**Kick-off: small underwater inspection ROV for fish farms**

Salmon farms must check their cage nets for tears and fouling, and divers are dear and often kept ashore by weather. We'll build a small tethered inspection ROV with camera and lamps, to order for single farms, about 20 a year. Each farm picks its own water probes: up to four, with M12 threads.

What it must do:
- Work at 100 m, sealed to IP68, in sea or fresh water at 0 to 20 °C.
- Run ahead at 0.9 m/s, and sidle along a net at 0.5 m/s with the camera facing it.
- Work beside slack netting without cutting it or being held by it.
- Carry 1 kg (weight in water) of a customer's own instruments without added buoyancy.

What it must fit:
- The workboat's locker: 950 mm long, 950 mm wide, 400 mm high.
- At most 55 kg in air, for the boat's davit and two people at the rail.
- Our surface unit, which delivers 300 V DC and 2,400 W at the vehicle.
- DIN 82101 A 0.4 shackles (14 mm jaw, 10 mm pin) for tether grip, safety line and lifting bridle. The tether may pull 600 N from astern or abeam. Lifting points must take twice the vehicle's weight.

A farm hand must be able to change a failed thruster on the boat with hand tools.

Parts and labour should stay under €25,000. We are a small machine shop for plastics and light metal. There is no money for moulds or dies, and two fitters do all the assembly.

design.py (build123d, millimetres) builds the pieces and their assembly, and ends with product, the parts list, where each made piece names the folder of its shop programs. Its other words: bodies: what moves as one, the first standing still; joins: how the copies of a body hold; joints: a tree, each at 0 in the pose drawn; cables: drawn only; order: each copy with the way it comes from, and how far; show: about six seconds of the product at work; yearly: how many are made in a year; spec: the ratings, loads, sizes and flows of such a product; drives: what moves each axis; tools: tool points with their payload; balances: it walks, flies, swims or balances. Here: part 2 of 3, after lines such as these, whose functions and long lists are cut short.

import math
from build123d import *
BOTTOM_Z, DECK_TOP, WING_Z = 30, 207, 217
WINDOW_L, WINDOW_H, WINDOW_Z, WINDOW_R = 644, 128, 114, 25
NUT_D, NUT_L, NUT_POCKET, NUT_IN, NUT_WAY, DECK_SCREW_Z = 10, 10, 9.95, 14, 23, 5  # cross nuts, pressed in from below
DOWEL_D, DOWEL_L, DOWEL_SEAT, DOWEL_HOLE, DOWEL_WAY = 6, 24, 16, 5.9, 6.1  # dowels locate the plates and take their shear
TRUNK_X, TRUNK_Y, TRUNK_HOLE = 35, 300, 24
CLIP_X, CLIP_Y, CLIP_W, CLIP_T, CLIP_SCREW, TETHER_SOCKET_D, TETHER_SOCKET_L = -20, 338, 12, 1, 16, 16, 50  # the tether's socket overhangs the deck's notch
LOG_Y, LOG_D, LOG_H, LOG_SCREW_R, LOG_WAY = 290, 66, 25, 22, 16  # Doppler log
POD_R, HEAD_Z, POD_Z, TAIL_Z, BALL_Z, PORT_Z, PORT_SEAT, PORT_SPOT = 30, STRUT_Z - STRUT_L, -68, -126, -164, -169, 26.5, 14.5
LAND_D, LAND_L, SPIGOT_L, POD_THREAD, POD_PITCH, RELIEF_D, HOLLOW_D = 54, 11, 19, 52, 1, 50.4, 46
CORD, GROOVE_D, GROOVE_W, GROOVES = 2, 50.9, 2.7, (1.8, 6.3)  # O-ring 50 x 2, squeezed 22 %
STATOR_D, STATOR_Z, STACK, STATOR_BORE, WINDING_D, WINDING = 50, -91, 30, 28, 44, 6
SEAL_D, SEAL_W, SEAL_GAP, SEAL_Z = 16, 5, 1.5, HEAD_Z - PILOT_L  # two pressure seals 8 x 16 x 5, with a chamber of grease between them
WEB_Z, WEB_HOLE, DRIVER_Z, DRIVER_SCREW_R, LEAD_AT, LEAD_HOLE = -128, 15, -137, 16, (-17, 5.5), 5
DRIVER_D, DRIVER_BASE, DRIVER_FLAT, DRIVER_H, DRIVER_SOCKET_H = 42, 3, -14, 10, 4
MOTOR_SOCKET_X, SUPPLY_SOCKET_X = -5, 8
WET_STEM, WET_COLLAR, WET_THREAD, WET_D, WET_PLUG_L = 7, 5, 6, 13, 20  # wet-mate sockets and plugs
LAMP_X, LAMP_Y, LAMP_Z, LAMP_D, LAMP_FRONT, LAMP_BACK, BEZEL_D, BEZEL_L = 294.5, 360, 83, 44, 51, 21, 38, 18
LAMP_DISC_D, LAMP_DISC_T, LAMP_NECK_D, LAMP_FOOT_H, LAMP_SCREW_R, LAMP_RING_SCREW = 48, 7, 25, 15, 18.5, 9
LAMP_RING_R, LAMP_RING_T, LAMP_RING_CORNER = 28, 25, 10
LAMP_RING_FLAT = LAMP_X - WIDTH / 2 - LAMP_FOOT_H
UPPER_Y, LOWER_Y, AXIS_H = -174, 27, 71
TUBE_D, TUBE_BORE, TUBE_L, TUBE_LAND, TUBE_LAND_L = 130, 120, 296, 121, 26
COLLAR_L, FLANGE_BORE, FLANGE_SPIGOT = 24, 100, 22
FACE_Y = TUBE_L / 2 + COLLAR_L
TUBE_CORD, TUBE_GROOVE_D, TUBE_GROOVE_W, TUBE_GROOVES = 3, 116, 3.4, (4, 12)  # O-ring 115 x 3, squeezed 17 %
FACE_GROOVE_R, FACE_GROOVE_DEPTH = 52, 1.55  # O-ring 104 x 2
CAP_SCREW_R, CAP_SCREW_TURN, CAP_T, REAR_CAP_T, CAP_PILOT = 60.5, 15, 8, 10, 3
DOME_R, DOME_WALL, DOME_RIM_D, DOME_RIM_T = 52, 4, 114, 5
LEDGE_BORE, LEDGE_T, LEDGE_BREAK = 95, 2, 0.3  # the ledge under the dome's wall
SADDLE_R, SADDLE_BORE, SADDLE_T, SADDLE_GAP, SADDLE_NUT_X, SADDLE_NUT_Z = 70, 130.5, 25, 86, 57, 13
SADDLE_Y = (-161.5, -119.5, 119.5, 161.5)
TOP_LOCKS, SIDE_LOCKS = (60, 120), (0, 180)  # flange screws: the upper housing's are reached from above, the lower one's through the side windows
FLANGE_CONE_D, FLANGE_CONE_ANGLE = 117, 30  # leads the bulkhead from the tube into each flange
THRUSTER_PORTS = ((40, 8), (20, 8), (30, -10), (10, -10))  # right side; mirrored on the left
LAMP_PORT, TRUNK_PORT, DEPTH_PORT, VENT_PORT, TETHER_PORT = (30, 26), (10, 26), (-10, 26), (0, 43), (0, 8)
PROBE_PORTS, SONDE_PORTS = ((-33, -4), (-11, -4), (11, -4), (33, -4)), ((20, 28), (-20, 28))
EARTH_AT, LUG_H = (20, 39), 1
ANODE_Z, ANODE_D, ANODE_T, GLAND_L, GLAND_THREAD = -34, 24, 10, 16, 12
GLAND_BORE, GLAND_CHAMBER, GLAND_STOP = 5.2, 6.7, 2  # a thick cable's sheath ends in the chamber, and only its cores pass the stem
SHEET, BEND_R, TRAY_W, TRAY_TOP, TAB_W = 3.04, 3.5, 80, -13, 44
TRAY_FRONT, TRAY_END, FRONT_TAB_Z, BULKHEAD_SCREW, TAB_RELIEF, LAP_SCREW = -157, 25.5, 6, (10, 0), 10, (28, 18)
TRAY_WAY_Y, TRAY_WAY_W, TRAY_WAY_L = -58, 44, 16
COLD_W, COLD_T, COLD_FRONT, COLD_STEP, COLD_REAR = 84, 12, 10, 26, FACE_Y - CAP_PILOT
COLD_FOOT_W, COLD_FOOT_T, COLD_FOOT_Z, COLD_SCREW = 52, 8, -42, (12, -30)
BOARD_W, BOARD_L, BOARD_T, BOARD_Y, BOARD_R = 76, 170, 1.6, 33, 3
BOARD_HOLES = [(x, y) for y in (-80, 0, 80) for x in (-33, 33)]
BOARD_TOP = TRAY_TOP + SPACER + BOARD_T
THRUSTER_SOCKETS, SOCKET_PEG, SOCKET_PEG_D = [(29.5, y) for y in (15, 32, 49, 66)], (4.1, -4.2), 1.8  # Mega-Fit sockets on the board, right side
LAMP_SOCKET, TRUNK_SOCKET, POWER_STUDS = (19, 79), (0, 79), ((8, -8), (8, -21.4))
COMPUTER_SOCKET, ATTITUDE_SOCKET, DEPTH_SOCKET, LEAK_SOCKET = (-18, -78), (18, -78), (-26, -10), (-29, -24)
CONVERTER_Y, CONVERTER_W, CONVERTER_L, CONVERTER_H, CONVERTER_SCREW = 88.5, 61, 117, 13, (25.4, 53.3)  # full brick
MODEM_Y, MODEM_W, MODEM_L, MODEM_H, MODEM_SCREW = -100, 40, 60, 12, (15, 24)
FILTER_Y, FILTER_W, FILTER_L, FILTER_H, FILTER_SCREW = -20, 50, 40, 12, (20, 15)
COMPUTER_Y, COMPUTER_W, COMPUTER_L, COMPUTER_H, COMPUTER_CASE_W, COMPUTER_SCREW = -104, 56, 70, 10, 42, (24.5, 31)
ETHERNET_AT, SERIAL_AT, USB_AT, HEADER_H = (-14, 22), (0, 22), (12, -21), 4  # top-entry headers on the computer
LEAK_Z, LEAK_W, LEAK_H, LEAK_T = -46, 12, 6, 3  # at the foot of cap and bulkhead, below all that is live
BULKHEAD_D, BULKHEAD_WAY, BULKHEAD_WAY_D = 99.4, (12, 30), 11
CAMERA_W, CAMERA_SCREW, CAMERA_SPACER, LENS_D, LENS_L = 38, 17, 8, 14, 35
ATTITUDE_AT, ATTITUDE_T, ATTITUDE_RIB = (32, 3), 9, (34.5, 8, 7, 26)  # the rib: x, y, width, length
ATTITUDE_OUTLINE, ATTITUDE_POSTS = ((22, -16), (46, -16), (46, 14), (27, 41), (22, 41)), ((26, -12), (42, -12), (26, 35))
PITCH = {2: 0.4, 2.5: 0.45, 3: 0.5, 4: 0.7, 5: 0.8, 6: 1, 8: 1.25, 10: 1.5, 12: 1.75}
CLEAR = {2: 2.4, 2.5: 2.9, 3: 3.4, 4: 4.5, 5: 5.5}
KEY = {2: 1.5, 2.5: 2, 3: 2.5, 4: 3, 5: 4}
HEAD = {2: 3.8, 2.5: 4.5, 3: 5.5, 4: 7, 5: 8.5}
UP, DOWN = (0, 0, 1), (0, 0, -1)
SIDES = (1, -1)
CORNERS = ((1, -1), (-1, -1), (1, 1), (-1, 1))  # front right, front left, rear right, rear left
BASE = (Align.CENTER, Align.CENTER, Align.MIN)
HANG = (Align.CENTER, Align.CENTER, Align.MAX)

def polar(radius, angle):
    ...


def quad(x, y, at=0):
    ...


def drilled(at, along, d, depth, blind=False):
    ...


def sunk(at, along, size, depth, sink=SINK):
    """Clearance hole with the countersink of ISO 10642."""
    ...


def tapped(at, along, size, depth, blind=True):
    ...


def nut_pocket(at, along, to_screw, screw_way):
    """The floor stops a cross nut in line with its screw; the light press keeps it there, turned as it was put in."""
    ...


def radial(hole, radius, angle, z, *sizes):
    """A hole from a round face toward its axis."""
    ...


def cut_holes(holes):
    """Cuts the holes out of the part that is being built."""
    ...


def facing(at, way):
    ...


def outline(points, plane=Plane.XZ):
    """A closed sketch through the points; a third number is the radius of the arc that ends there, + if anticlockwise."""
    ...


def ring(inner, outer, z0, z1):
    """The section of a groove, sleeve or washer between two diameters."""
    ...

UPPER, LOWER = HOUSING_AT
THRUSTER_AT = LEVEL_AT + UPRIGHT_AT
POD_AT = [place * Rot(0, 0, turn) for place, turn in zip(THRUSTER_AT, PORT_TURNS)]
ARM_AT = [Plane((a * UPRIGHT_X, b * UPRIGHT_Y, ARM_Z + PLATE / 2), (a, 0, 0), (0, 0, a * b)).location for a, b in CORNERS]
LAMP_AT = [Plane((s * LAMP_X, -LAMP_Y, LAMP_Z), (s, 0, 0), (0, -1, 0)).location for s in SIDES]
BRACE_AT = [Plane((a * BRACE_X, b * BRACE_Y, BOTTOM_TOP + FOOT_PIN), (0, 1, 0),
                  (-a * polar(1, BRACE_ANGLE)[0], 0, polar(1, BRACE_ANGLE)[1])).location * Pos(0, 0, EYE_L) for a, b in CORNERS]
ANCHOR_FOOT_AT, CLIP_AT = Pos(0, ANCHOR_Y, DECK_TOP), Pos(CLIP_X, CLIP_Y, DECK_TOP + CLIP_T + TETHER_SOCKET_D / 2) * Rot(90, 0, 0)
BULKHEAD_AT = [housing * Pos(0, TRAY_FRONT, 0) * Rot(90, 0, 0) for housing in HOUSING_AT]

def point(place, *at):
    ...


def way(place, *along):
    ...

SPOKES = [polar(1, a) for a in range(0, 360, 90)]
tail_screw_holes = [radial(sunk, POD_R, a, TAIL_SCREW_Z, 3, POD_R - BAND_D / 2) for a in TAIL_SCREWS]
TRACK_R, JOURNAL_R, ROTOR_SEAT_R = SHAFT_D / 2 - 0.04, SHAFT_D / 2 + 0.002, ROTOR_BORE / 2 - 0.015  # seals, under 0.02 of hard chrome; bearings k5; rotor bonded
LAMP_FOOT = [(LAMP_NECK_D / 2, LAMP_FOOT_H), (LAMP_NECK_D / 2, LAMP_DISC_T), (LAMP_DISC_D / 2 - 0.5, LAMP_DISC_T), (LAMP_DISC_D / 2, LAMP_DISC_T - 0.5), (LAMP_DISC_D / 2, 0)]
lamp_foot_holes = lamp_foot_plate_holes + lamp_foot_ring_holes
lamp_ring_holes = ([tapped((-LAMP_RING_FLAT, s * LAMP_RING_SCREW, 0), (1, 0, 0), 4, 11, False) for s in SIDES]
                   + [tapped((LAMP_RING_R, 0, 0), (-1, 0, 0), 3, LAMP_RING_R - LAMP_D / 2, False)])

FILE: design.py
def make_lamp_foot():
    with BuildPart() as part:
        revolve(outline([(0, LAMP_FOOT_H), *LAMP_FOOT, (0, 0)]), Axis.Z)
        cut_holes(lamp_foot_holes)
    return part.part


def make_lamp_ring():
    with BuildPart() as part:
        with BuildSketch() as sketch:
            Circle(LAMP_RING_R)
            Rectangle(LAMP_RING_FLAT, 2 * LAMP_RING_R, align=(Align.MAX, Align.CENTER))
            fillet(sketch.vertices().group_by(Axis.X)[0], LAMP_RING_CORNER)
            Circle(LAMP_D / 2 + 0.1, mode=Mode.SUBTRACT)
        extrude(amount=LAMP_RING_T / 2, both=True)
        cut_holes(lamp_ring_holes)
    return part.part


# ---------------------------------------------------------------- housing pieces (flanges and caps: z = 0 at the flange's face, +z outward)
TUBE_MOUTH = [(TUBE_LAND / 2 + 0.75, 0), (TUBE_LAND / 2, 2), (TUBE_LAND / 2, TUBE_LAND_L), (TUBE_BORE / 2, TUBE_LAND_L + 0.5)]


def make_housing_tube():
    end = TUBE_L / 2
    with BuildPart() as part:
        revolve(outline([(TUBE_D / 2, end), *[(r, end - z) for r, z in TUBE_MOUTH], *[(r, z - end) for r, z in TUBE_MOUTH[::-1]], (TUBE_D / 2, -end)]), Axis.Z)
    return part.part


FLANGE_L = COLLAR_L + FLANGE_SPIGOT
FLANGE_OUT = [(TUBE_LAND / 2 - 0.8, -FLANGE_L), (TUBE_LAND / 2 - 0.04, 2 - FLANGE_L), (TUBE_LAND / 2 - 0.04, -COLLAR_L), (TUBE_D / 2, -COLLAR_L), (TUBE_D / 2, 0)]
FLANGE_CONE = [(FLANGE_CONE_D / 2, -FLANGE_L), (FLANGE_BORE / 2, (FLANGE_CONE_D - FLANGE_BORE) / 2 / math.tan(math.radians(FLANGE_CONE_ANGLE)) - FLANGE_L)]
FLANGE_MOUTH = [(FLANGE_BORE / 2 + 1, 0), (FLANGE_BORE / 2, -1)]
DOME_LEDGE = [(LEDGE_BORE / 2 + LEDGE_BREAK, 0), (LEDGE_BORE / 2, -LEDGE_BREAK), (LEDGE_BORE / 2, -LEDGE_T), (FLANGE_BORE / 2, -LEDGE_T)]
FLANGE_GROOVES = [(TUBE_GROOVE_D, -COLLAR_L - z - TUBE_GROOVE_W, -COLLAR_L - z) for z in TUBE_GROOVES]
CAP_SCREWS = [polar(CAP_SCREW_R, CAP_SCREW_TURN + a) for a in range(0, 360, 60)]
flange_holes = ([tapped((x, y, 0), DOWN, 3, 9.5) for x, y in CAP_SCREWS]
                + [radial(tapped, TUBE_D / 2, a, SADDLE_Y[-1] - FACE_Y, 4, 8.5) for a in (*TOP_LOCKS, *SIDE_LOCKS, *[a + 90 for a in SIDE_LOCKS])])


def end_flange(mouth):
    with BuildPart() as part:
        revolve(outline([*FLANGE_OUT, *mouth, *FLANGE_CONE[::-1]]), Axis.Z)
        for d, z0, z1 in FLANGE_GROOVES:
            revolve(ring(d, TUBE_D, z0, z1), Axis.Z, mode=Mode.SUBTRACT)
        revolve(ring(2 * FACE_GROOVE_R, 2 * (FACE_GROOVE_R + GROOVE_W), -FACE_GROOVE_DEPTH, 0), Axis.Z, mode=Mode.SUBTRACT)
        cut_holes(flange_holes)
    return part.part


def make_flange():
    return end_flange(FLANGE_MOUTH)


def make_dome_flange():
    """Its face carries the whole thickness of the dome's wall."""
    return end_flange(DOME_LEDGE)


def cap_screw_holes(thick):
    return [sunk((x, y, thick), DOWN, 3, thick) for x, y in CAP_SCREWS]


def cap_rim(thick):
    return [(TUBE_D / 2 - 0.5, thick), (TUBE_D / 2, thick - 0.5), (TUBE_D / 2, 0)]


CAP_SPIGOT = [(FLANGE_BORE / 2 - 0.55, -CAP_PILOT), (FLANGE_BORE / 2 - 0.05, 0.5 - CAP_PILOT), (FLANGE_BORE / 2 - 0.05, 0)]
DOME_RING_IN = [(DOME_RIM_D / 2 + 0.7, 0), (DOME_RIM_D / 2 + 0.2, 0.5), (DOME_RIM_D / 2 + 0.2, DOME_RIM_T), (DOME_R + 0.5, DOME_RIM_T), (DOME_R + 0.5, CAP_T)]
CABLE_PORTS = [(s * x, z) for s in SIDES for x, z in (*THRUSTER_PORTS, LAMP_PORT)] + [TRUNK_PORT, TETHER_PORT]


def port_holes(ports, size):
    """Ports for penetrators with a face O-ring; the cap is seen from behind, so x changes its sign."""
    return [tapped((-x, z, REAR_CAP_T), DOWN, size, REAR_CAP_T + CAP_PILOT, False) for x, z in ports]


rear_cap_holes = (cap_screw_holes(REAR_CAP_T) + [tapped((0, ANODE_Z, REAR_CAP_T), DOWN, 4, 7.5)]
                  + [tapped((s * COLD_SCREW[0], COLD_SCREW[1], -CAP_PILOT), UP, 4, 7.2) for s in SIDES])
earth_holes = [tapped((-EARTH_AT[0], EARTH_AT[1], -CAP_PILOT), UP, 4, 6.5)]
port_cap_holes = rear_cap_holes + earth_holes + port_holes([*CABLE_PORTS, DEPTH_PORT, VENT_PORT], 10)
probe_cap_holes = rear_cap_holes + port_holes([*SONDE_PORTS, VENT_PORT], 10) + port_holes(PROBE_PORTS, 12)


def cap(thick, holes):
    with BuildPart() as part:
        revolve(outline([(0, thick), *cap_rim(thick), *CAP_SPIGOT[::-1], (0, -CAP_PILOT)]), Axis.Z)
        cut_holes(holes)
    return part.part


def make_blind_cap():
    return cap(CAP_T, cap_screw_holes(CAP_T))


def make_port_cap():
    return cap(REAR_CAP_T, port_cap_holes)


def make_probe_cap():
    return cap(REAR_CAP_T, probe_cap_holes)


def make_dome_ring():
    with BuildPart() as part:
        revolve(outline(cap_rim(CAP_T) + DOME_RING_IN), Axis.Z)
        cut_holes(cap_screw_holes(CAP_T))
    return part.part


saddle_top_holes, saddle_side_holes = ([radial(sunk, SADDLE_R, a, 0, 4, SADDLE_R - TUBE_D / 2) for a in locks] for locks in (TOP_LOCKS, SIDE_LOCKS))
saddle_nut_holes = [nut_pocket((s * SADDLE_NUT_X, SADDLE_NUT_Z - AXIS_H, SADDLE_T / 2), DOWN, SADDLE_T / 2, (0, 1, 0)) for s in SIDES]
saddle_holes = saddle_top_holes + saddle_side_holes + saddle_nut_holes + [drilled((s * SADDLE_NUT_X, -AXIS_H, 0), (0, 1, 0), CLEAR[5], NUT_WAY, True) for s in SIDES]


def make_saddle():
    with BuildPart() as part:
        with BuildSketch():
            Circle(SADDLE_R)
            Rectangle(2 * SADDLE_R, AXIS_H, align=(Align.CENTER, Align.MAX))
            Circle(SADDLE_BORE / 2, mode=Mode.SUBTRACT)
            Rectangle(SADDLE_GAP, AXIS_H, align=(Align.CENTER, Align.MAX), mode=Mode.SUBTRACT)
        extrude(amount=SADDLE_T / 2, both=True)
        cut_holes(saddle_holes)
    return part.part


BOARD_POSTS = [(x, BOARD_Y + y) for x, y in BOARD_HOLES]
COMPUTER_POSTS, LAP_SCREWS = quad(*COMPUTER_SCREW, COMPUTER_Y), [(s * LAP_SCREW[0], LAP_SCREW[1]) for s in SIDES]
TRAY_UNDER, COLD_UNDER = TRAY_TOP - SHEET, TRAY_TOP - COLD_T
cold_cap_holes = [drilled((s * COLD_SCREW[0], COLD_REAR - COLD_FOOT_T, COLD_SCREW[1]), (0, 1, 0), CLEAR[4], COLD_FOOT_T) for s in SIDES]
cold_converter_holes = [sunk((x, y, TRAY_TOP), DOWN, 3, COLD_T) for x, y in quad(*CONVERTER_SCREW, CONVERTER_Y)]
cold_holes = (cold_cap_holes + cold_converter_holes + [tapped((x, y, TRAY_TOP), DOWN, 3, 6) for x, y in BOARD_POSTS if y > COLD_STEP]
              + [tapped((x, y, TRAY_UNDER), DOWN, 3, COLD_T - SHEET, False) for x, y in LAP_SCREWS])


def make_cold_plate():
    """The converter lies under it, and its foot on the bare face of the rear cap, both on thermal paste: 0.6 K/W to the water, 45 K at the converter's full 2400 W."""
    with BuildPart() as part:
        with Locations((0, COLD_REAR, TRAY_TOP)):
            Box(COLD_W, COLD_REAR - COLD_FRONT, COLD_T, align=(Align.CENTER, Align.MAX, Align.MAX))
            Box(COLD_FOOT_W, COLD_FOOT_T, TRAY_TOP - COLD_FOOT_Z, align=(Align.CENTER, Align.MAX, Align.MAX))
        with Locations((0, COLD_FRONT, TRAY_TOP)):
            Box(COLD_W, COLD_STEP - COLD_FRONT, SHEET, align=(Align.CENTER, Align.MIN, Align.MAX), mode=Mode.SUBTRACT)
        cut_holes(cold_holes)
    return part.part


tray_unit_holes = [sunk((x, y, TRAY_TOP), DOWN, 3, SHEET) for x, y in quad(*FILTER_SCREW, FILTER_Y) + quad(*MODEM_SCREW, MODEM_Y)]
tray_lap_holes = [sunk((x, y, TRAY_TOP), DOWN, 3, SHEET) for x, y in LAP_SCREWS]
tray_holes = (tray_unit_holes + tray_lap_holes + [tapped((x, y, TRAY_TOP), DOWN, 3, SHEET, False) for x, y in BOARD_POSTS if y < TRAY_END]
              + [tapped((x, y, TRAY_TOP), DOWN, 2.5, SHEET, False) for x, y in COMPUTER_POSTS]
              + [tapped((s * BULKHEAD_SCREW[0], TRAY_FRONT, BULKHEAD_SCREW[1]), (0, 1, 0), 3, SHEET, False) for s in SIDES])


def make_tray():
    """Lies in the cold plate's rebate; its tab carries the bulkhead."""
    big = BEND_R + SHEET
    section = [(TRAY_FRONT, FRONT_TAB_Z), (TRAY_FRONT, TRAY_UNDER + big), (TRAY_FRONT + big, TRAY_UNDER, big), (TRAY_END, TRAY_UNDER), (TRAY_END, TRAY_TOP),
               (TRAY_FRONT + big, TRAY_TOP), (TRAY_FRONT + SHEET, TRAY_TOP + BEND_R, -BEND_R), (TRAY_FRONT + SHEET, FRONT_TAB_Z)]
    with BuildPart() as part:
        extrude(outline(section, Plane.YZ), TAB_W / 2, both=True)
        with BuildSketch(Plane.XY.offset(TRAY_UNDER)):
            with Locations((0, TRAY_END)):
                Rectangle(TRAY_W, TRAY_END - TRAY_FRONT - TAB_RELIEF, align=(Align.CENTER, Align.MAX))
        extrude(amount=SHEET)
        with BuildSketch(Plane.XY.offset(TRAY_UNDER)):
            with Locations((0, TRAY_WAY_Y)):
                RectangleRounded(TRAY_WAY_W, TRAY_WAY_L, 5)
        extrude(amount=SHEET, mode=Mode.SUBTRACT)
        cut_holes(tray_holes)
    return part.part


CAMERA_POSTS = quad(CAMERA_SCREW, CAMERA_SCREW)
bulkhead_tray_holes = [drilled((s * BULKHEAD_SCREW[0], BULKHEAD_SCREW[1], SHEET), DOWN, CLEAR[3], SHEET) for s in SIDES]
bulkhead_holes = bulkhead_tray_holes + [tapped((x, y, SHEET), DOWN, 2, SHEET, False) for x, y in (*CAMERA_POSTS, *ATTITUDE_POSTS)]


def make_bulkhead():
    """Carries camera and attitude unit, and steadies the tray's free end in the front flange."""
    with BuildPart() as part:
        with BuildSketch():
            Circle(BULKHEAD_D / 2)
            with Locations(quad(*BULKHEAD_WAY)):
                Circle(BULKHEAD_WAY_D / 2, mode=Mode.SUBTRACT)
            with Locations(ATTITUDE_AT):
                Circle(3, mode=Mode.SUBTRACT)
        extrude(amount=SHEET)
        cut_holes(bulkhead_holes)
    return part.part


def make_control_board():
    with BuildPart() as part:
        with BuildSketch():
            RectangleRounded(BOARD_W, BOARD_L, BOARD_R)
            with Locations(BOARD_HOLES):
                Circle(1.6, mode=Mode.SUBTRACT)
            with Locations([(s * (x + SOCKET_PEG[0]), y + s * SOCKET_PEG[1]) for s in SIDES for x, y in THRUSTER_SOCKETS]):
                Circle(SOCKET_PEG_D / 2, mode=Mode.SUBTRACT)
        extrude(amount=BOARD_T)
    return part.part


# ---------------------------------------------------------------- bought parts
def hexagon(across, z0, z1, mode=Mode.ADD):
    with BuildSketch(Plane.XY.offset(z0)) as sketch:
        RegularPolygon(across / 2, 6, major_radius=False)
    extrude(sketch.sketch, z1 - z0, mode=mode)


def make_cap_screw(d, length):
    with BuildPart() as part:
        Cylinder(HEAD[d] / 2, d, align=BASE)
        Cylinder(d / 2, length, align=HANG)
        hexagon(KEY[d], 0.45 * d, d, Mode.SUBTRACT)
    return part.part


def make_sunk_screw(d, length):
    with BuildPart() as part:
        revolve(outline([(0, 0), (1.12 * d, 0), (d / 2, -0.62 * d), (d / 2, -length), (0, -length)]), Axis.Z)
        hexagon(KEY[d - 1] if d > 3 else 2, -0.44 * d, 0, Mode.SUBTRACT)
    return part.part


def make_set_screw(d, length):
    with BuildPart() as part:
        Cylinder(d / 2, length, align=HANG)
        hexagon(d / 2, -d / 2, 0, Mode.SUBTRACT)
    return part.part


def make_lock_nut():
    with BuildPart() as part:
        hexagon(7, 0, 3.2)
        Cylinder(3.3, 5, align=BASE)
        Hole(2)
    return part.part


def make_cross_nut():
    with BuildPart() as part:
        Cylinder(NUT_D / 2, NUT_L)
        chamfer(part.edges().filter_by(GeomType.CIRCLE), 0.4)
        Cylinder(2.5, 2 * NUT_D, rotation=(90, 0, 0), mode=Mode.SUBTRACT)
        with Locations((0, 0, NUT_L / 2)):
            Box(1.2, NUT_D, 3, mode=Mode.SUBTRACT)
    return part.part


def make_sleeve(inner, outer, length):
    with BuildPart() as part:
        revolve(ring(inner, outer, 0, length), Axis.Z)
    return part.part


def make_circlip(inner, outer, thick, gap):
    # an even ring without its lugs
    with BuildPart() as part:
        revolve(ring(inner, outer, 0, thick), Axis.Z, 360 - gap)
    return part.part


def make_o_ring(bore, cord):
    with BuildPart() as part:
        Torus((bore + cord) / 2, cord / 2)
    return part.part


def make_dowel():
    with BuildPart() as part:
        Cylinder(DOWEL_D / 2, DOWEL_L, align=BASE)
        chamfer(part.edges().filter_by(GeomType.CIRCLE), 0.6)
    return part.part


def make_shaft_seal():
    """The short, thick lip faces the water, and is drawn 0.1 into the shaft."""
    with BuildPart() as part:
        revolve(outline([(4.2, 0), (SEAL_D / 2, 0), (SEAL_D / 2, SEAL_W), (6.8, SEAL_W), (6.8, 2), (5.6, 2), (5.6, 3.4), (4.3, 3.4), (TRACK_R - 0.1, 2.6), (4.2, 1.4)]), Axis.Z)
    return part.part


def make_stator():
    with BuildPart() as part:
        revolve(ring(STATOR_BORE, STATOR_D - 0.04, STATOR_Z - STACK, STATOR_Z), Axis.Z)
        revolve(ring(STATOR_BORE + 2, WINDING_D, STATOR_Z - STACK - WINDING, STATOR_Z + WINDING), Axis.Z)
    return part.part


def make_motor_driver():
    """Its base gives its heat to the web, and caps the rear bearing; the motor's leads pass its flat to the keyed sockets on its back."""
    with BuildPart() as part:
        with Locations((0, 0, DRIVER_Z)):
            Cylinder(DRIVER_D / 2, DRIVER_BASE, align=HANG)
            Box(26, 24, DRIVER_H, align=HANG)
        with Locations((DRIVER_FLAT, 0, DRIVER_Z)):
            Box(DRIVER_D, DRIVER_D, DRIVER_BASE, align=(Align.MAX, Align.CENTER, Align.MAX), mode=Mode.SUBTRACT)
        with Locations([(x, y, DRIVER_Z - DRIVER_H) for x, y in ((MOTOR_SOCKET_X, LEAD_AT[1]), (MOTOR_SOCKET_X, -LEAD_AT[1]), (SUPPLY_SOCKET_X, 0))]):
            Box(6, 10, DRIVER_SOCKET_H, align=HANG)
        with Locations([(0, s * DRIVER_SCREW_R, DRIVER_Z) for s in SIDES]):
            Hole(CLEAR[3] / 2, 4)
    return part.part


def make_wet_socket():
    """Its contacts are moulded into a solid stem; the plug's sleeve screws onto its nose."""
    with BuildPart() as part:
        Cylinder(5, WET_STEM, align=HANG)
        Cylinder(WET_D / 2, 2, align=BASE)
        hexagon(12, 2, WET_COLLAR)
        Cylinder(5, WET_COLLAR + WET_THREAD, align=BASE)
    return part.part


def make_wet_plug():
    with BuildPart() as part:
        revolve(outline([(5, 0), (WET_D / 2, 0), (WET_D / 2, 11), (4.5, WET_PLUG_L), (0, WET_PLUG_L), (0, WET_THREAD + 1), (5, WET_THREAD + 1)]), Axis.Z)
    return part.part


def make_tether_socket():
    with BuildPart() as part:
        r, end = TETHER_SOCKET_D / 2, CLIP_W - TETHER_SOCKET_L
        revolve(outline([(0, CLIP_W), (4.5, CLIP_W), (r, CLIP_W / 2), (r, end), (r - 2, end), (r - 2, end + 10), (0, end + 10)]), Axis.Z)
    return part.part


def make_tether_clip():
    r = TETHER_SOCKET_D / 2
    with BuildPart() as part:
        with BuildSketch():
            Circle(r + CLIP_T)
            with Locations((0, -r - CLIP_T)):
                Rectangle(CLIP_SCREW + CLIP_W / 2, 2 * CLIP_T, align=(Align.MIN, Align.MIN))
            Circle(r, mode=Mode.SUBTRACT)
        extrude(amount=CLIP_W / 2, both=True)
        cut_holes([drilled((CLIP_SCREW, CLIP_T - r, 0), (0, -1, 0), CLEAR[5], 2 * CLIP_T)])
    return part.part


def port_fitting(thread, across, body_d, length, for_cable=False):
    """A fitting that is screwed into a cap from outside, onto its own face O-ring."""
    with BuildPart() as part:
        Cylinder(thread / 2, GLAND_THREAD, align=HANG)
        hexagon(across, 0, 6)
        Cylinder(body_d / 2, length, align=BASE)
        if for_cable:
            with Locations((0, 0, length)):
                CounterBoreHole(GLAND_BORE / 2, GLAND_CHAMBER / 2, length - GLAND_STOP)
    return part.part


def make_dome():
    with BuildPart() as part:
        waist = math.sqrt(DOME_R ** 2 - DOME_RIM_T ** 2)
        revolve(outline([(0, DOME_R - DOME_WALL), (DOME_R - DOME_WALL, 0, DOME_WALL - DOME_R), (DOME_RIM_D / 2, 0), (DOME_RIM_D / 2, DOME_RIM_T),
                         (waist, DOME_RIM_T), (0, DOME_R, DOME_R)]), Axis.Z)
    return part.part


def make_grommet():
    """A push-in grommet: flange in front, tapered bead behind."""
    r = BULKHEAD_WAY_D / 2
    with BuildPart() as part:
        revolve(outline([(3, -2), (r - 0.5, -2), (r + 0.4, 0), (r, 0), (r, SHEET), (r + 1, SHEET), (r + 1, SHEET + 1), (3, SHEET + 1)]), Axis.Z)
    return part.part


def make_camera():
    with BuildPart() as part:
        Box(CAMERA_W, CAMERA_W, BOARD_T, align=BASE)
        with Locations(CAMERA_POSTS):
            Hole(1.1)
        Cylinder(LENS_D / 2 - 1, LENS_L, align=BASE)
        with Locations((0, 0, LENS_L + BOARD_T)):
            Cylinder(LENS_D / 2, 8, align=HANG)
        with Locations((BULKHEAD_WAY[0] - 2, 15, 0)):
            Box(8, 8, 6, align=HANG)
        with Locations((2, 11, BOARD_T)):
            Box(10, 2.5, 2, align=BASE)
    return part.part


def make_attitude_unit():
    x, y, width, length = ATTITUDE_RIB
    with BuildPart() as part:
        extrude(outline(ATTITUDE_OUTLINE, Plane.XY), ATTITUDE_T)
        with Locations((x, y, ATTITUDE_T)):
            Box(width, length, 2, align=BASE)
        with Locations((x, y - length / 2, ATTITUDE_T)):
            Box(width, 6, 4, align=BASE)
        with Locations(ATTITUDE_POSTS):
            Hole(CLEAR[2] / 2)
    return part.part


def make_computer():
    with BuildPart() as part:
        add(board_unit(COMPUTER_W, COMPUTER_L, BOARD_T, (COMPUTER_CASE_W, COMPUTER_L, COMPUTER_H), quad(*COMPUTER_SCREW), 2.7))
        with Locations([(x, y, COMPUTER_H) for x, y in (ETHERNET_AT, SERIAL_AT, USB_AT)]):
            Box(9, 5, HEADER_H, align=BASE)
    return part.part


def make_leak_probe():
    with BuildPart() as part:
        Box(LEAK_W, LEAK_T, LEAK_H)
    return part.part


def unit(width, length, height, holes, d, align=BASE, depth=None):
    """A module in a plain case, with its fixing holes."""
    with BuildPart() as part:
        Box(width, length, height, align=align)
        with Locations(holes):
            Hole(d / 2, depth)
    return part.part


def board_unit(width, length, thick, case, holes, d):
    """A module on a board or base plate, with its fixing holes."""
    with BuildPart() as part:
        Box(width, length, thick, align=BASE)
        with Locations(holes):
            Hole(d / 2)
        Box(*case, align=BASE)
    return part.part


def make_doppler_log():
    with BuildPart() as part:
        Cylinder(LOG_D / 2, LOG_H, align=HANG)
        chamfer(part.edges().sort_by(Axis.Z)[0], 5)
        with Locations([(s * LOG_SCREW_R, 0) for s in SIDES]):
            Hole(2, 8)
        Cylinder(5, 10, align=BASE)
    return part.part


LAMP_GLAND = (-9, 0)  # its wet-mate socket


def make_lamp_body():
    neck = LAMP_FRONT - BEZEL_L
    with BuildPart() as part:
        revolve(outline([(0, -LAMP_BACK), (LAMP_D / 2 - 1, -LAMP_BACK), (LAMP_D / 2, 1 - LAMP_BACK), (LAMP_D / 2, neck - 1), (LAMP_D / 2 - 1, neck), (15, neck),
                         (15, LAMP_FRONT - 1), (8.5, LAMP_FRONT - 1), (6, LAMP_FRONT - 4), (0, LAMP_FRONT - 4)]), Axis.Z)
        with Locations((*LAMP_GLAND, -LAMP_BACK)):
            Cylinder(5, WET_THREAD, align=HANG)
    return part.part


def make_lamp_bezel():
    with BuildPart() as part:
        revolve(ring(30, BEZEL_D, LAMP_FRONT - BEZEL_L, LAMP_FRONT), Axis.Z)
        fillet(part.edges().group_by(Axis.Z)[-1].sort_by(SortBy.RADIUS)[-1], 1.5)
    return part.part


def make_lamp_led():
    with BuildPart() as part:
        with Locations((0, 0, LAMP_FRONT - 4)):
            Box(7, 7, 3, align=BASE)
    return part.part


def screws(place, holes):
    """Where the screws of these holes sit."""
    return [place * facing(Vector(h["at"]) + Vector(h["along"]) * h.get("sink", 0), -Vector(h["along"])) for h in holes]


def nuts(place, holes):
    """Where the cross nuts of these pockets sit."""
    return [place * Plane(Vector(h["at"]) + Vector(h["along"]) * (h["depth"] - NUT_L / 2), Vector(h["along"]).cross(Vector(h["screw_way"])), -Vector(h["along"])).location for h in holes]


def dowels(place, holes):
    return [at * Pos(0, 0, -DOWEL_SEAT) for at in screws(place, holes)]


def ports(housing, spots):
    return [housing * facing((x, FACE_Y + REAR_CAP_T, z), (0, 1, 0)) for x, z in spots]


CAMERA_AT = BULKHEAD_AT[0] * Pos(0, 0, SHEET + CAMERA_SPACER)
SOCKET_AT = [place * facing((PORT_SEAT, 0, PORT_Z), (1, 0, 0)) for place in POD_AT] + ports(LOWER, SONDE_PORTS)
PLUG_AT = [place * Pos(0, 0, WET_COLLAR) for place in SOCKET_AT] + [place * facing((*LAMP_GLAND, -LAMP_BACK), DOWN) for place in LAMP_AT]
LEAK_AT = [housing * Pos(0, y, LEAK_Z) for housing, y in ((UPPER, COLD_REAR - LEAK_T / 2), (LOWER, COLD_REAR - LEAK_T / 2), (UPPER, TRAY_FRONT + LEAK_T / 2))]
# A level thruster's top screw is the longer one through its stand.
TAIL_SCREW_AT = [[at for at in screws(place, tail_screw_holes) if way(at, 0, 0, 1)[2] < 0.99] for place in POD_AT]
HANDS = (1, 1, -1, -1, 1, 1, 1, 1)  # right-hand and left-hand propellers; the heading hold takes up the upright four's torque, 2.4 N m at most


# ---------------------------------------------------------------- the product
def copies(name, group=0, size=1):
    """The copies of a piece that belong to one thruster, side or housing."""
    return [f"{name}-{group * size + k + 1}" for k in range(size)]


def put(names, come_from, travel):
    return {"put": names, "from": [round(v, 6) for v in come_from], "travel": travel}


def group(name, first, *steps):
    return {"group": name, "steps": [{"put": first}, *steps]}


def cable(d, points, finish="black rubber"):
    """A cable along straight runs, bent at a little over three diameters."""
    points, radius = [Vector(p) for p in points], 3.3 * d
    through = [(points[0], (points[1] - points[0]).normalized())]
    for a, corner, b in zip(points, points[1:], points[2:]):
        into, out = (corner - a).normalized(), (b - corner).normalized()
        half = math.radians(into.get_angle(out)) / 2
        reach = radius * math.tan(half)
        crown = corner + (out - into).normalized() * radius * (1 / math.cos(half) - 1)
        through += [(corner - into * reach, into), (crown, (into + out).normalized()), (corner + out * reach, out)]
    through.append((points[-1], (points[-1] - points[-2]).normalized()))
    return {"d": d, "finish": finish, "through": [["frame", [round(v, 2) for v in p], [round(v, 4) for v in t]] for p, t in through]}


def in_housing(housing, *points):
    return [point(housing, *p) for p in points]


def on_board(socket, z=BOARD_TOP, side=1):
    return side * socket[0], BOARD_Y + socket[1], z


def on_computer(header, z=BOARD_TOP - BOARD_T + COMPUTER_H + HEADER_H):
    return header[0], COMPUTER_Y + header[1], z


SHEATH_END = FACE_Y + REAR_CAP_T + GLAND_STOP


def to_port(socket, side, port, lane_z, turn=None):
    """From a socket of the control board into a penetrator."""
    lane = [(side * turn[0], turn[1], lane_z)] if turn else []
    return in_housing(UPPER, on_board(socket, side=side), on_board(socket, lane_z, side), *lane, (side * port[0], COLD_REAR - 13, port[1]))


def at_port(port, side=1, y=SHEATH_END):
    return in_housing(UPPER, (side * port[0], y, port[1]))


def to_plug(k, straight):
    return [point(PLUG_AT[k], 0, 0, WET_PLUG_L + z) for z in (straight, 0)]


UNDER_DECK = WINDOW_Z + WINDOW_H / 2 - 6


def to_float(side, port, turn_y, lane_x, drop_y):
    """From a penetrator through the cheek, along the float's arch, to the opening in the deck."""
    z, cross_z, lane_z = UPPER.position.Z + port[1], UPPER.position.Z + min(port[1], 8), DECK_TOP + 10
    x = side * lane_x
    across = [(side * port[0], turn_y - 32, z), (side * port[0], turn_y, cross_z)] if cross_z < z else [(side * port[0], turn_y, z)]
    return [*across, (x, turn_y, cross_z), (x, turn_y, lane_z), (x, drop_y, lane_z)]


def thruster_cables(k):
    """The cores in the housing and the sheathed lead outside; in the pod, the supply's service loop, the phase wires and the Hall lead."""
    (a, b), upright = CORNERS[k % 4], k >= 4
    n = 2 * (b > 0) + upright
    port, socket = THRUSTER_PORTS[n], THRUSTER_SOCKETS[(1, 0, 3, 2)[n]]
    inside = to_port(socket, a, port, (30, 37, 17, 24)[n], ((31, 112), (15, 108), (33, 128), (24, 120))[n])
    plug = to_plug(k, 30 if upright else 40)
    if upright:
        down = [*to_float(a, port, (56, 76)[b > 0], 185, b * 205), (a * 185, b * 205, UNDER_DECK), (a * 258, b * 205, UNDER_DECK)]
    else:
        down = to_float(a, port, (46, 66)[b > 0], abs(plug[0][0]), plug[0][1])
    back = DRIVER_Z - DRIVER_H - DRIVER_SOCKET_H
    loop = [(PORT_SEAT - WET_STEM, 0, PORT_Z), (-14, 3, -174), (-14, -14, -176), (14, -14, -177), (14, 14, -177), (-14, 14, -172), (-14, -4, -165),
            (SUPPLY_SOCKET_X, 0, back - 12), (SUPPLY_SOCKET_X, 0, back)]
    motor = [[(x, s * LEAD_AT[1], z) for x, z in ((LEAD_AT[0], STATOR_Z - STACK - WINDING), (LEAD_AT[0], back - 7), (MOTOR_SOCKET_X, back - 7), (MOTOR_SOCKET_X, back))] for s in SIDES]
    return [cable(5, inside + at_port(port, a)), cable(6.5, at_port(port, a) + down + plug), cable(2.4, in_housing(POD_AT[k], *loop)),
            *[cable(1.6, in_housing(POD_AT[k], *lead), finish) for lead, finish in zip(motor, ("red rubber", "grey rubber"))]]

def lamp_cable(k):
    a = SIDES[k]
    down = [*to_float(a, LAMP_PORT, 86, 165, -190), (a * 165, -190, UNDER_DECK), (a * 262, -190, UNDER_DECK), (a * 262, -255, LAMP_Z)]
    return cable(4.5, to_port(LAMP_SOCKET, a, LAMP_PORT, LAMP_PORT[1]) + down + to_plug(10 + k, 15))


UNDER_COLD, UNDER_TRAY, TRANSMITTER_H = COLD_UNDER - CONVERTER_H / 2, TRAY_UNDER - MODEM_H / 2, 20
CONVERTER_IN, CONVERTER_OUT = CONVERTER_Y + CONVERTER_L / 2, CONVERTER_Y - CONVERTER_L / 2
FILTER_IN, MODEM_END, RISER_X, RISER_Y = FILTER_Y - FILTER_L / 2, MODEM_Y + MODEM_L / 2, 17.5, TRAY_WAY_Y + 1

# Supply rails, and what hangs on them
# 300 V, 8 A, floating: from the surface unit through the tether socket and its short lead to the line filter, and on to the converter.
#   The power-line modem taps the line ahead of the filter, whose chokes keep its carrier out of the converter. The tether's
#   earth core ends on a screw of its own in the port cap. The surface unit has the fuse, the insulation monitor and the latching
#   stop button, which opens this rail and so cuts all eight drives; the drivers also stop when their pulses fail or a net jams the propeller.
# 24 V, 100 A: from the converter through four 10 mm2 wires to the control board. Full thrust on all eight takes 72 A, and 76 A with
#   lamps and sensors; with every driver at its limit of 11.5 A it is 96 A.
#   Each thruster: 15 A fuse, keyed Mega-Fit socket (23 A a contact), a 6.5 lead (2 x 1.5 mm2 and the pulse wire) with a wet-mate plug,
#   and in the pod a flat loop to its 20 A driver; flat phase wires (13 A at peak torque) and a Hall lead go on to the stator.
#   At full pulse the propeller (pitch 1.2 diameters) and the seals hold the motor at 2000 rpm: 0.6 N m, 9 A, 60 N. There are no brakes.
#   Lamps: one 3 A fuse, a lead each with its dimming wire and a wet-mate plug. Sensor housing: 2 A fuse, one lead with RS-485 and a
#   wet-mate plug, which feeds the transmitter and, through it, the four probes, the leak probe there and the Doppler log.
# 5 V, 2 A: from the board's regulator to its controller, the computer (and its camera), attitude unit, depth sensor and two leak probes.
# Inside the housings and pods the plugs are not drawn, and each cable ends at its socket; nor are the cable ties
cables = [
    *[lead for k in range(8) for lead in thruster_cables(k)],
    *[lamp_cable(k) for k in range(2)],
    cable(5, to_port(TRUNK_SOCKET, 1, TRUNK_PORT, TRUNK_PORT[1]) + at_port(TRUNK_PORT, y=FACE_Y + 105)
          + [(TRUNK_X, 165, 235), (TRUNK_X, TRUNK_Y, 235), (TRUNK_X, TRUNK_Y, LOWER.position.Z + SONDE_PORTS[0][1])] + to_plug(8, 25)),
    cable(5, [(0, LOG_Y, BOTTOM_Z + 10), (0, LOG_Y, LOWER.position.Z + SONDE_PORTS[1][1])] + to_plug(9, 20)),
    *[cable(4, in_housing(LOWER, (x, FACE_Y + REAR_CAP_T - WET_STEM, z), (x, 70, z), (x, 70, TRAY_TOP + TRANSMITTER_H))) for x, z in SONDE_PORTS],
    *[cable(3, in_housing(LOWER, (x, FACE_Y + REAR_CAP_T - GLAND_THREAD, z), (x, BOARD_Y + 65, z)), "grey rubber") for x, z in PROBE_PORTS],
    cable(6.5, [point(CLIP_AT, 0, 0, CLIP_W), point(CLIP_AT, 0, 0, CLIP_W + 25), (CLIP_X, 260, 245), (CLIP_X, 150, 245), *at_port(TETHER_PORT, y=FACE_Y + 105), *at_port(TETHER_PORT)], "yellow rubber"),
    cable(2.2, at_port(TETHER_PORT) + in_housing(UPPER, (0, 146, TETHER_PORT[1]), (0, 125, 42), (0, -10, 42), (RISER_X, RISER_Y, 34), (RISER_X, RISER_Y, UNDER_TRAY),
                                                 (RISER_X, FILTER_IN, UNDER_TRAY)), "orange rubber"),
    cable(2.2, in_housing(UPPER, (RISER_X, FILTER_IN, UNDER_TRAY - 4), (RISER_X, MODEM_END, UNDER_TRAY - 4)), "orange rubber"),
    cable(2.2, in_housing(UPPER, (FILTER_W / 2, -10, UNDER_TRAY - 3), (35, -10, -29), (35, CONVERTER_IN + 9, -29), (19, CONVERTER_IN + 9, -29), (19, CONVERTER_IN, -29)), "orange rubber"),
    *[cable(5.5, in_housing(UPPER, (s * x, CONVERTER_OUT, UNDER_COLD), (s * x, RISER_Y, UNDER_COLD), (s * x, RISER_Y, z), on_board(stud, z, s), on_board(stud, side=s)), finish)
      for stud, x, z in zip(POWER_STUDS, (4, 11), (28, 18)) for s, finish in ((1, "red rubber"), (-1, "black rubber"))],
    cable(2, in_housing(UPPER, (1.2, COLD_REAR + 1, 9), (1.2, 161, 9), (EARTH_AT[0], 161, 21), (EARTH_AT[0], COLD_REAR - LUG_H / 2, EARTH_AT[1] - 4)), "green rubber"),
    cable(3, in_housing(UPPER, (-RISER_X, MODEM_END, UNDER_TRAY), (-RISER_X, RISER_Y, UNDER_TRAY), (-RISER_X, RISER_Y, 26), on_computer(ETHERNET_AT, 26), on_computer(ETHERNET_AT)), "blue rubber"),
    *[cable(2, in_housing(UPPER, *[(x + pin, y, z) for x, y, z in (on_board(COMPUTER_SOCKET), on_board(COMPUTER_SOCKET, 35), on_computer(SERIAL_AT, 35), on_computer(SERIAL_AT))]), finish)
      for pin, finish in ((-3, "red rubber"), (0, "black rubber"), (3, "grey rubber"))],  # 5 V, 0 V and the serial pair
    cable(2, in_housing(UPPER, (BULKHEAD_WAY[0], -165, 19), (BULKHEAD_WAY[0], -165, BULKHEAD_WAY[1]), on_computer(USB_AT, BULKHEAD_WAY[1]), on_computer(USB_AT)), "grey rubber"),
    cable(2.5, in_housing(UPPER, (ATTITUDE_AT[0], TRAY_FRONT - SHEET, ATTITUDE_AT[1]), (ATTITUDE_AT[0], -80, ATTITUDE_AT[1]), on_board(ATTITUDE_SOCKET, 8), on_board(ATTITUDE_SOCKET)), "grey rubber"),
    cable(2.5, in_housing(UPPER, (DEPTH_PORT[0], FACE_Y + REAR_CAP_T - GLAND_THREAD, DEPTH_PORT[1]), (DEPTH_PORT[0], 45, DEPTH_PORT[1]), on_board(DEPTH_SOCKET, DEPTH_PORT[1]), on_board(DEPTH_SOCKET)), "grey rubber"),
    cable(1.5, in_housing(UPPER, (2, COLD_REAR - LEAK_T, LEAK_Z), (2, TRAY_FRONT + LEAK_T, LEAK_Z)), "grey rubber"),
    cable(1.5, in_housing(UPPER, (-2, TRAY_FRONT + LEAK_T, LEAK_Z), (-2, -110, LEAK_Z), (-20, -63, -36), (-20, -63, 8), (LEAK_SOCKET[0], -30, 8), on_board(LEAK_SOCKET, 8), on_board(LEAK_SOCKET)), "grey rubber"),
    cable(1.5, in_housing(LOWER, (0, COLD_REAR - LEAK_T, LEAK_Z), (0, RISER_Y, LEAK_Z), (0, RISER_Y, 0), (0, BOARD_Y - 65, 0)), "grey rubber"),
]
PROPELLERS = [f"{'Right' if hand > 0 else 'Left'} propeller-{HANDS[:k + 1].count(hand)}" for k, hand in enumerate(HANDS)]
AXES = [f"{end} {side} {kind}" for kind in ("level", "upright") for end in ("front", "rear") for side in ("right", "left")]
FORE, AFT = (0, -1, 0), (0, 1, 0)


def thruster_steps(k):
    """The tail is held 100 off while its loop is plugged to the driver, and is then pushed on without turning. Both seals and the chamber between them are packed with marine grease."""
    place, name = THRUSTER_AT[k], AXES[k]
    out, back = way(place, 0, 0, 1), way(place, 0, 0, -1)
    own = lambda piece, size=1: copies(piece, k, size)
    seals, first = own("Shaft seal", 2), sum(map(len, TAIL_SCREW_AT[:k]))
    if k < 4:
        clamp = [put(own("Thruster stand"), out, 150), put(own("Stand lock screw"), UP, 20),
                 put(own("Stand pinch screw"), way(place, 1, 0, 0), 40), put(own("Stand nut"), way(place, -1, 0, 0), 30)]
    else:
        clamp = [put(copies("Thruster arm", k - 4), out, 155), put(copies("Arm pinch screw", k - 4), way(ARM_AT[k - 4], 1, 0, 0), 35)]
    return [
        group(f"{name} shaft", own("Shaft"), put(own("Front bearing inner") + own("Front bearing outer"), out, 90), put(own("Shaft circlip"), out, 85)),
        group(f"{name} head", own("Pod head"), put(own("Pod O-ring", 2), back, 25), put([f"@{name} shaft"], back, 100), put(own("Bore circlip"), back, 65), put(own("Rotor"), back, 55)),
        group(f"{name} tail", own("Pod tail"), put(own("Wet socket"), way(POD_AT[k], 1, 0, 0), 15)),
        group(name, own("Pod"), put(own("Stator"), out, 65), put([f"@{name} head"], out, 75),
              put(own("Rear bearing inner") + own("Rear bearing outer"), back, 35), put(own("Wave washer"), back, 30),
              put(own("Motor driver"), back, 30), put(own("Driver screw", 2), back, 35), put(own("Tail O-ring", 2), back, 25), put([f"@{name} tail"], back, 45),
              *[put([f"Tail screw-{first + j + 1}"], way(at, 0, 0, 1), 15) for j, at in enumerate(TAIL_SCREW_AT[k])], *clamp,
              put(seals[:1], out, 80), put(own("Seal spacer"), out, 80), put(seals[1:], out, 80), put(own("Strut hub"), out, 70), put(own("Hub screw", 4), out, 40),
              put([PROPELLERS[k]], out, 40), put(own("Propeller pin"), way(place, 0, 1, 0), 25), put(own("Duct"), out, 80),
              *[put([screw], way(place, u, v, 0), 20) for screw, (u, v) in zip(own("Duct screw", 4), SPOKES)]),
    ]


def housing_steps(k, name, fittings, contents, front):
    """The leads are threaded through their penetrators and plugged to the board on the bench. For service, the four flange screws and the rear
    cap's screws come out, and the housing slides forward through its saddles, off the tray, which stays lying in them; no cable is undone."""
    own = lambda piece, size=1: copies(piece, k, size)
    locks = own("Flange screw", 4)
    ends = [group(f"{name} flange {j + 1}", [FLANGES[2 * k + j]], put(copies("Tube O-ring", 2 * k + j, 2), inward, 30), put(copies("Face O-ring", 2 * k + j), outward, 10))
            for j, (inward, outward) in enumerate(((AFT, FORE), (FORE, AFT)))]
    saddles = [group(f"{name} saddle {j + 1}", copies("Saddle", 4 * k + j), put(copies("Saddle nut", 4 * k + j, 2), FORE, 25)) for j in range(4)]
    return [
        *ends, *saddles,
        group(f"{name} tray", ["Probe cap-1" if k else "Port cap-1"], put(own("Anode"), AFT, 15), put(own("Anode screw"), AFT, 20), put(fittings + own("Vent plug"), AFT, 20),
              put(own("Leak probe") + own("Cold plate"), FORE, 15), put(own("Cold plate screw", 2), FORE, 18), put(own("Tray"), UP, 15), put(own("Tray screw", 2), UP, 15),
              put(own("Bulkhead"), FORE, 10), put(own("Bulkhead screw", 2), FORE, 10), *contents),
        group(name, own("Housing tube"), put([f"@{name} flange 1"], FORE, 30), put([f"@{name} flange 2"], AFT, 30),
              *[put([f"@{name} saddle {j}"], come_from, travel) for j, come_from, travel in ((2, FORE, 70), (3, AFT, 70), (1, FORE, 30), (4, AFT, 30))],
              *[put(locks[j::2], (polar(1, a)[0], 0, polar(1, a)[1]), 15) for j, a in enumerate(SIDE_LOCKS if k else TOP_LOCKS)],
              put([f"@{name} tray"], AFT, 390), put(copies("Cap screw", 2 * k + 1, 6), AFT, 20), *front, put(copies("Cap screw", 2 * k, 6), FORE, 20)),
    ]


def side_steps(k, name):
    own = lambda piece, size=1: copies(piece, k, size)
    out, inward = (SIDES[k], 0, 0), (-SIDES[k], 0, 0)
    return [
        group(f"{name} lamp holder", own("Lamp ring"), put(own("Lamp foot"), inward, 10), put(own("Lamp ring screw", 2), inward, 25)),
        group(f"{name} wing", own("Wing"), put(own("Wing dowel nut", 5), DOWN, 20), put(own("Wing dowel", 2), inward, 20)),
        *[group(f"{name} gusset {j + 1}", copies("Gusset", 2 * k + j), put(copies("Gusset dowel", 2 * k + j), inward, 20)) for j in range(2)],
        group(name, own("Side plate"), put([f"@{name} wing"], out, 20), put(own("Wing screw", 5), inward, 40), *[put([f"@{name} gusset {j + 1}"], out, 150) for j in range(2)],
              put(own("Gusset side screw", 4), inward, 35), put(own("Gusset foot screw", 4), DOWN, 30),
              put(own("Trim weight", 2), inward, 15), put(own("Weight screw", 2), out, 40),
              put([f"@{AXES[4 + k]}"], DOWN, 290), put([f"@{AXES[6 + k]}"], DOWN, 290), put(own("Arm washer", 4), inward, 5), put(own("Arm screw", 4), inward, 30),
              put([f"@{name} lamp holder"], FORE, 80), put(own("Lamp foot screw", 2), out, 25),
              put(own("Lamp") + own("Lamp bezel") + own("Lamp LED"), FORE, 80), put(own("Lamp set screw"), out, 10)),
    ]


def edge_steps(k):
    """The cross nuts and dowels of the bottom plate or the deck."""
    pins = copies("Frame dowel", k, 4)
    return put(copies("Frame nut", k, 10), DOWN, 20), put(pins[::2], (1, 0, 0), 20), put(pins[1::2], (-1, 0, 0), 20)


BRACE_SCREWS, FLANGES = copies("Brace screw", 0, 8), ["Dome flange-1", *copies("Flange", 0, 3)]
# The leads hang from the closed equipment housing; their plugs pass the cheeks' ways and the deck's openings before the floats go on, and are mated last.
order = [
    *[step for k in range(8) for step in thruster_steps(k)],
    *housing_steps(0, "equipment housing", [*copies("Cable penetrator", 0, 12), "Depth sensor-1"], [
        put(["Earth lug-1"], FORE, 5), put(["Earth screw-1"], FORE, 10), put(["Leak probe-3"], AFT, 5), put(["Power converter-1", "Line filter-1", "Tether modem-1"], DOWN, 30),
        put(copies("Converter screw", 0, 4) + copies("Module screw", 0, 8), UP, 22),
        put([*copies("Board spacer", 0, 6), *copies("Computer spacer", 0, 4)], UP, 10), put(["Control board-1", "Computer-1"], UP, 90),
        put(copies("Board screw", 0, 6) + copies("Computer screw", 0, 4), UP, 30), put([*copies("Camera spacer", 0, 4), "Attitude unit-1", "Grommet-1"], FORE, 15),
        put(["Camera-1"], FORE, 15), put(copies("Camera screw", 0, 4) + copies("Attitude screw", 0, 3), FORE, 15)],
        [put(["Dome-1"], FORE, 45), put(["Dome ring-1"], FORE, 60)]),
    *housing_steps(1, "sensor housing", [*copies("Wet socket", 4, 2), *copies("Water probe", 0, 4)],
                   [put(["Water transmitter-1"], UP, 90), put(copies("Transmitter screw", 0, 4), UP, 35)], [put(["Blind cap-1"], FORE, 15)]),
    *[group(f"brace {k + 1}", copies("Brace rod", k), put(copies("Brace eye", 2 * k), way(place, 0, 0, -1), 15), put(copies("Brace eye", 2 * k + 1), way(place, 0, 0, 1), 15))
      for k, place in enumerate(BRACE_AT)],
    group("base", ["Bottom plate-1"], *edge_steps(0), put(["@sensor housing"], UP, 20), put(copies("Lower saddle screw", 0, 8), DOWN, 40),
          put(["Doppler log-1"], DOWN, 15), put(copies("Log screw", 0, 2), UP, 25),
          put(copies("Brace foot", 0, 4), UP, 20), put(copies("Brace foot screw", 0, 8), DOWN, 30),
          *[put([f"@brace {k + 1}"], UP, 150) for k in range(4)], put(BRACE_SCREWS[0:4:2], FORE, 30), put(BRACE_SCREWS[4:8:2], AFT, 30),
          *[put([f"@{name}"], UP, 140) for name in AXES[:4]], put(copies("Stand screw", 0, 8), DOWN, 30)),
    *[group(f"cheek {k + 1}", copies("Cheek", k), put(copies("Cheek nut", k, 3), (1, 0, 0), 20)) for k in range(2)],
    group("anchor", ["Anchor foot-1"], put(["Tether anchor-1"], UP, 20), put(copies("Lug screw", 0, 4), DOWN, 30)),
    group("tether socket", ["Tether socket-1"], put(["Tether clip-1"], AFT, 50)),
    group("top", ["Deck-1"], *edge_steps(1), put(copies("Brace foot", 1, 4), DOWN, 20), put(copies("Brace foot screw", 1, 8), UP, 30),
          put(["@equipment housing"], UP, 20), put(copies("Upper saddle screw", 0, 8), DOWN, 35), put(["@tether socket"], UP, 20), put(["Clip screw-1"], UP, 25),
          put(["@anchor"], UP, 20), put(["Tether post-1"], UP, 120), put(copies("Anchor washer", 0, 5), DOWN, 5), put([*copies("Anchor screw", 0, 4), "Post screw-1"], DOWN, 50),
          put(["@cheek 1"], UP, 150), put(["@cheek 2"], UP, 150), put(copies("Cheek screw", 0, 6), DOWN, 35),
          put(["Float-1"], (1, 0, 0), 160), put(["Float-2"], (-1, 0, 0), 160)),
    *side_steps(0, "right side"), *side_steps(1, "left side"),
    {"put": ["@base"]}, put(["@top"], UP, 60), put(BRACE_SCREWS[1:4:2], FORE, 30), put(BRACE_SCREWS[5:8:2], AFT, 30),
    put(["@right side"], (1, 0, 0), 60), put(copies("Frame screw", 0, 10), (1, 0, 0), 40),
    put(["@left side"], (-1, 0, 0), 60), put(copies("Frame screw", 1, 10), (-1, 0, 0), 40),
    *[{"put": copies("Wet plug", k), "path": [[round(v, 4) for v in way(PLUG_AT[k], 0, 0, 10)], [0, -90 * b, 0], [280 * a, 0, 0]]} for k, (a, b) in enumerate(CORNERS)],
    *[put(copies("Wet plug", k), way(place, 0, 0, 1), 10) for k, place in enumerate(PLUG_AT) if k >= 4],
]


def made(material, finish, *names):
    return {name: {"folder": name.lower().replace(" ", "_"), "material": material, "finish": finish} for name in names}


def standard(part, *names, finish="stainless steel"):
    return {name: {"bought": part, "finish": finish} for name in names}


def bought(what, finish, grams, material="aluminium 6061-T6", **more):
    return {"bought": what, "finish": finish, "material": material, "grams": grams, **more}


def thread(male, d, start, end, pitch=None):
    return {"male": male, "d": d, "pitch": pitch or PITCH[d], "from": list(start), "to": list(end)}


def blind_threads(d, spots, depth):
    return [thread(False, d, (x, y, 0), (x, y, -depth)) for x, y in spots]


def pod_thread(male, start, end):
    return thread(male, POD_THREAD, (0, 0, POD_Z - start), (0, 0, POD_Z - end), POD_PITCH)


ALU, POM, STAINLESS = "aluminium 6061-T6", "acetal (POM)", "stainless steel 316"
RED, GREY, WHITE, DARK, BLUE = "#e01a1a plastic", "#858585 plastic", "#f6f6f6 plastic", "#545456", "#1c2a90 anodised aluminium"
PORT_THREAD = [thread(True, 10, (0, 0, 0), (0, 0, -GLAND_THREAD))]
MOTOR = "frameless brushless motor 50 x 30, 24 V, 0.068 N m/A, 1.1 ohm: 0.6 N m at 2000 rpm and 9 A, with Hall sensors"
LAMP = "underwater LED lamp 24 V 20 W 2200 lm, dimmable, 100 m, with wet-mate socket"
pieces = {
    **made("HDPE", RED, "Side plate", "Bottom plate", "Wing"),
    **made("HDPE", GREY, "Deck", "Cheek", "Gusset"),
    **made("foam", "#f2e630 paint", "Float"),  # rigid PVC foam of 0.3 g/cm3, 2.3 kg each, sealed with 0.1 of epoxy paint
    **made(POM, WHITE, "Brace foot", "Brace eye", "Tether post", "Thruster stand", "Lamp foot", "Lamp ring", "Saddle"),
    **made(POM, f"{DARK} plastic", "Duct"),
    **made("PA12", f"{DARK} plastic", "Right propeller", "Left propeller"),
    **made(ALU, f"{DARK} anodised aluminium", "Strut hub", "Pod head", "Pod", "Pod tail"),
    **made(ALU, "#8c8c8c anodised aluminium", "Thruster arm"),
    **made(ALU, "#f0f0f0 paint", "Flange", "Dome flange", "Dome ring", "Port cap", "Probe cap", "Brace rod", "Tether anchor", "Anchor foot"),
    **made(ALU, BLUE, "Housing tube", "Blind cap"),
    **made(ALU, "aluminium", "Cold plate"),
    **made("aluminium 5052-H32", "aluminium", "Tray", "Bulkhead"),
    **made(STAINLESS, "chrome", "Shaft"),
    **made(STAINLESS, "stainless steel", "Trim weight"),
    **made("FR4", "green plastic", "Control board"),
    "Stator": bought(MOTOR, "copper", 290, "electrical steel M270-35A"),
    "Rotor": bought(MOTOR, "steel", 115, "steel C45"),
    "Motor driver": bought("reversing brushless speed controller 24 V 20 A, supply current limited to 11.5 A, Hall inputs, locked-rotor cut-out within 1 s, on a round aluminium base", "black plastic", 35),
    **standard("BEARING 608", "Front bearing inner", "Front bearing outer"),
    **standard("BEARING 698", "Rear bearing inner", "Rear bearing outer"),
    "Shaft circlip": bought("circlip DIN 471 8 x 0.8, stainless", "stainless steel", 0.2, "stainless spring steel 301", flexible=True),
    "Bore circlip": bought("circlip DIN 472 22 x 1, stainless", "stainless steel", 1.1, "stainless spring steel 301", flexible=True),
    "Wave washer": bought("wave washer for bearing 698, free height 1.5, fitted 0.7", "stainless steel", 0.4, "stainless spring steel 301"),
    "Shaft seal": bought("high-pressure rotary shaft seal 8 x 16 x 5 FKM, short lip in a steel case, 15 bar at 1 m/s", "black rubber", 1.5, "rubber FKM"),
    "Seal spacer": bought("spacer ring 12 x 15.8 x 1.5, A4", "stainless steel", 1, STAINLESS),
    # Penetrators, plugs and probes come with their own seals, which are not drawn
    "Pod O-ring": {"bought": "ORING 50x2", "material": "rubber FKM"},
    "Tail O-ring": {"bought": "ORING 48x2", "material": "rubber FKM"},
    "Tube O-ring": {"bought": "ORING 115x3", "material": "rubber NBR"},
    "Face O-ring": {"bought": "ORING 104x2", "material": "rubber NBR"},
    "Wet socket": bought("keyed wet-mate bulkhead socket M10, 4 pins, 15 A, 100 m, with face O-ring and leads", "#6a6a6a paint", 7,
                         threads=[thread(True, 10, (0, 0, 0), (0, 0, -WET_STEM)), thread(True, 10, (0, 0, WET_COLLAR), (0, 0, WET_COLLAR + WET_THREAD), 1)]),
    "Wet plug": bought("keyed wet-mate plug, 4 pins, 15 A, 100 m, moulded on its lead, with a hand-tight locking sleeve", "black plastic", 8, POM,
                       threads=[thread(False, 10, (0, 0, 0), (0, 0, WET_THREAD + 1), 1)]),
    "Cable penetrator": bought("compression cable penetrator M10 with face O-ring and strain relief, for 4.5 to 6.5 cable, 100 m", "aluminium", 6, threads=PORT_THREAD),
    "Vent plug": bought("vent and vacuum test plug M10 with O-rings", "aluminium", 8, threads=PORT_THREAD),
    "Depth sensor": bought("depth sensor 30 bar, I2C, 5 V, M10 with face O-ring", "red paint", 8, threads=PORT_THREAD),
    "Tether socket": bought("keyed in-line wet-mate socket, 4 pins, 300 V 10 A, moulded on its supply lead", "black plastic", 25, POM),
    "Tether clip": bought("P-clip 16 x 12 for M5, A4", "stainless steel", 8, STAINLESS),
    "Water probe": bought("water quality probe M12 with face O-ring (oxygen, pH, conductance with temperature, turbidity)", "black plastic", 30, POM,
                          threads=[thread(True, 12, (0, 0, 0), (0, 0, -GLAND_THREAD))]),
    "Water transmitter": bought("multi-parameter water quality transmitter 24 V 4 W, RS-485", "grey plastic", 380),
    "Doppler log": bought("Doppler velocity log 24 V 4 W, 66 x 25", "black plastic", 170, threads=blind_threads(4, [(s * LOG_SCREW_R, 0) for s in SIDES], 8)),
    "Earth lug": bought("toothed ring terminal M4, 1 mm2", "tin", 0.3, "brass C260"),
    "Anode": bought("zinc anode 24 x 10", "zinc", 31, "zinc"),
    "Dome": bought("optical acrylic dome port R52 x 4 with 114 flange, 100 m", "clear", 88, "acrylic"),
    "Camera": bought("board camera 38 x 38, 1920 x 1080, USB 5 V 1 W, with M12 lens", "#606062 plastic", 22, "FR4"),
    "Grommet": bought("push-in rubber grommet 6 x 11, for 3 mm sheet", "light grey rubber", 0.5, "rubber EPDM"),
    "Attitude unit": bought("attitude and heading reference module 5 V 0.3 W", WHITE, 12, "ABS"),
    "Leak probe": bought("leak probe with a wicking pad, self-adhesive", "white plastic", 1, "FR4"),
    "Computer": bought("compute module on a carrier board 70 x 56, 5 V 6 W, with top-entry locking headers for Ethernet, USB and serial", "green plastic", 46, "FR4"),
    "Tether modem": bought("power-line Ethernet modem 300 V DC 2 W", "black plastic", 40, "ABS", threads=blind_threads(3, quad(*MODEM_SCREW), 8)),
    "Line filter": bought("DC line filter 300 V 10 A with a 22 uH choke in each pole, for power-line links", "black plastic", 60, "ABS", threads=blind_threads(3, quad(*FILTER_SCREW), 8)),
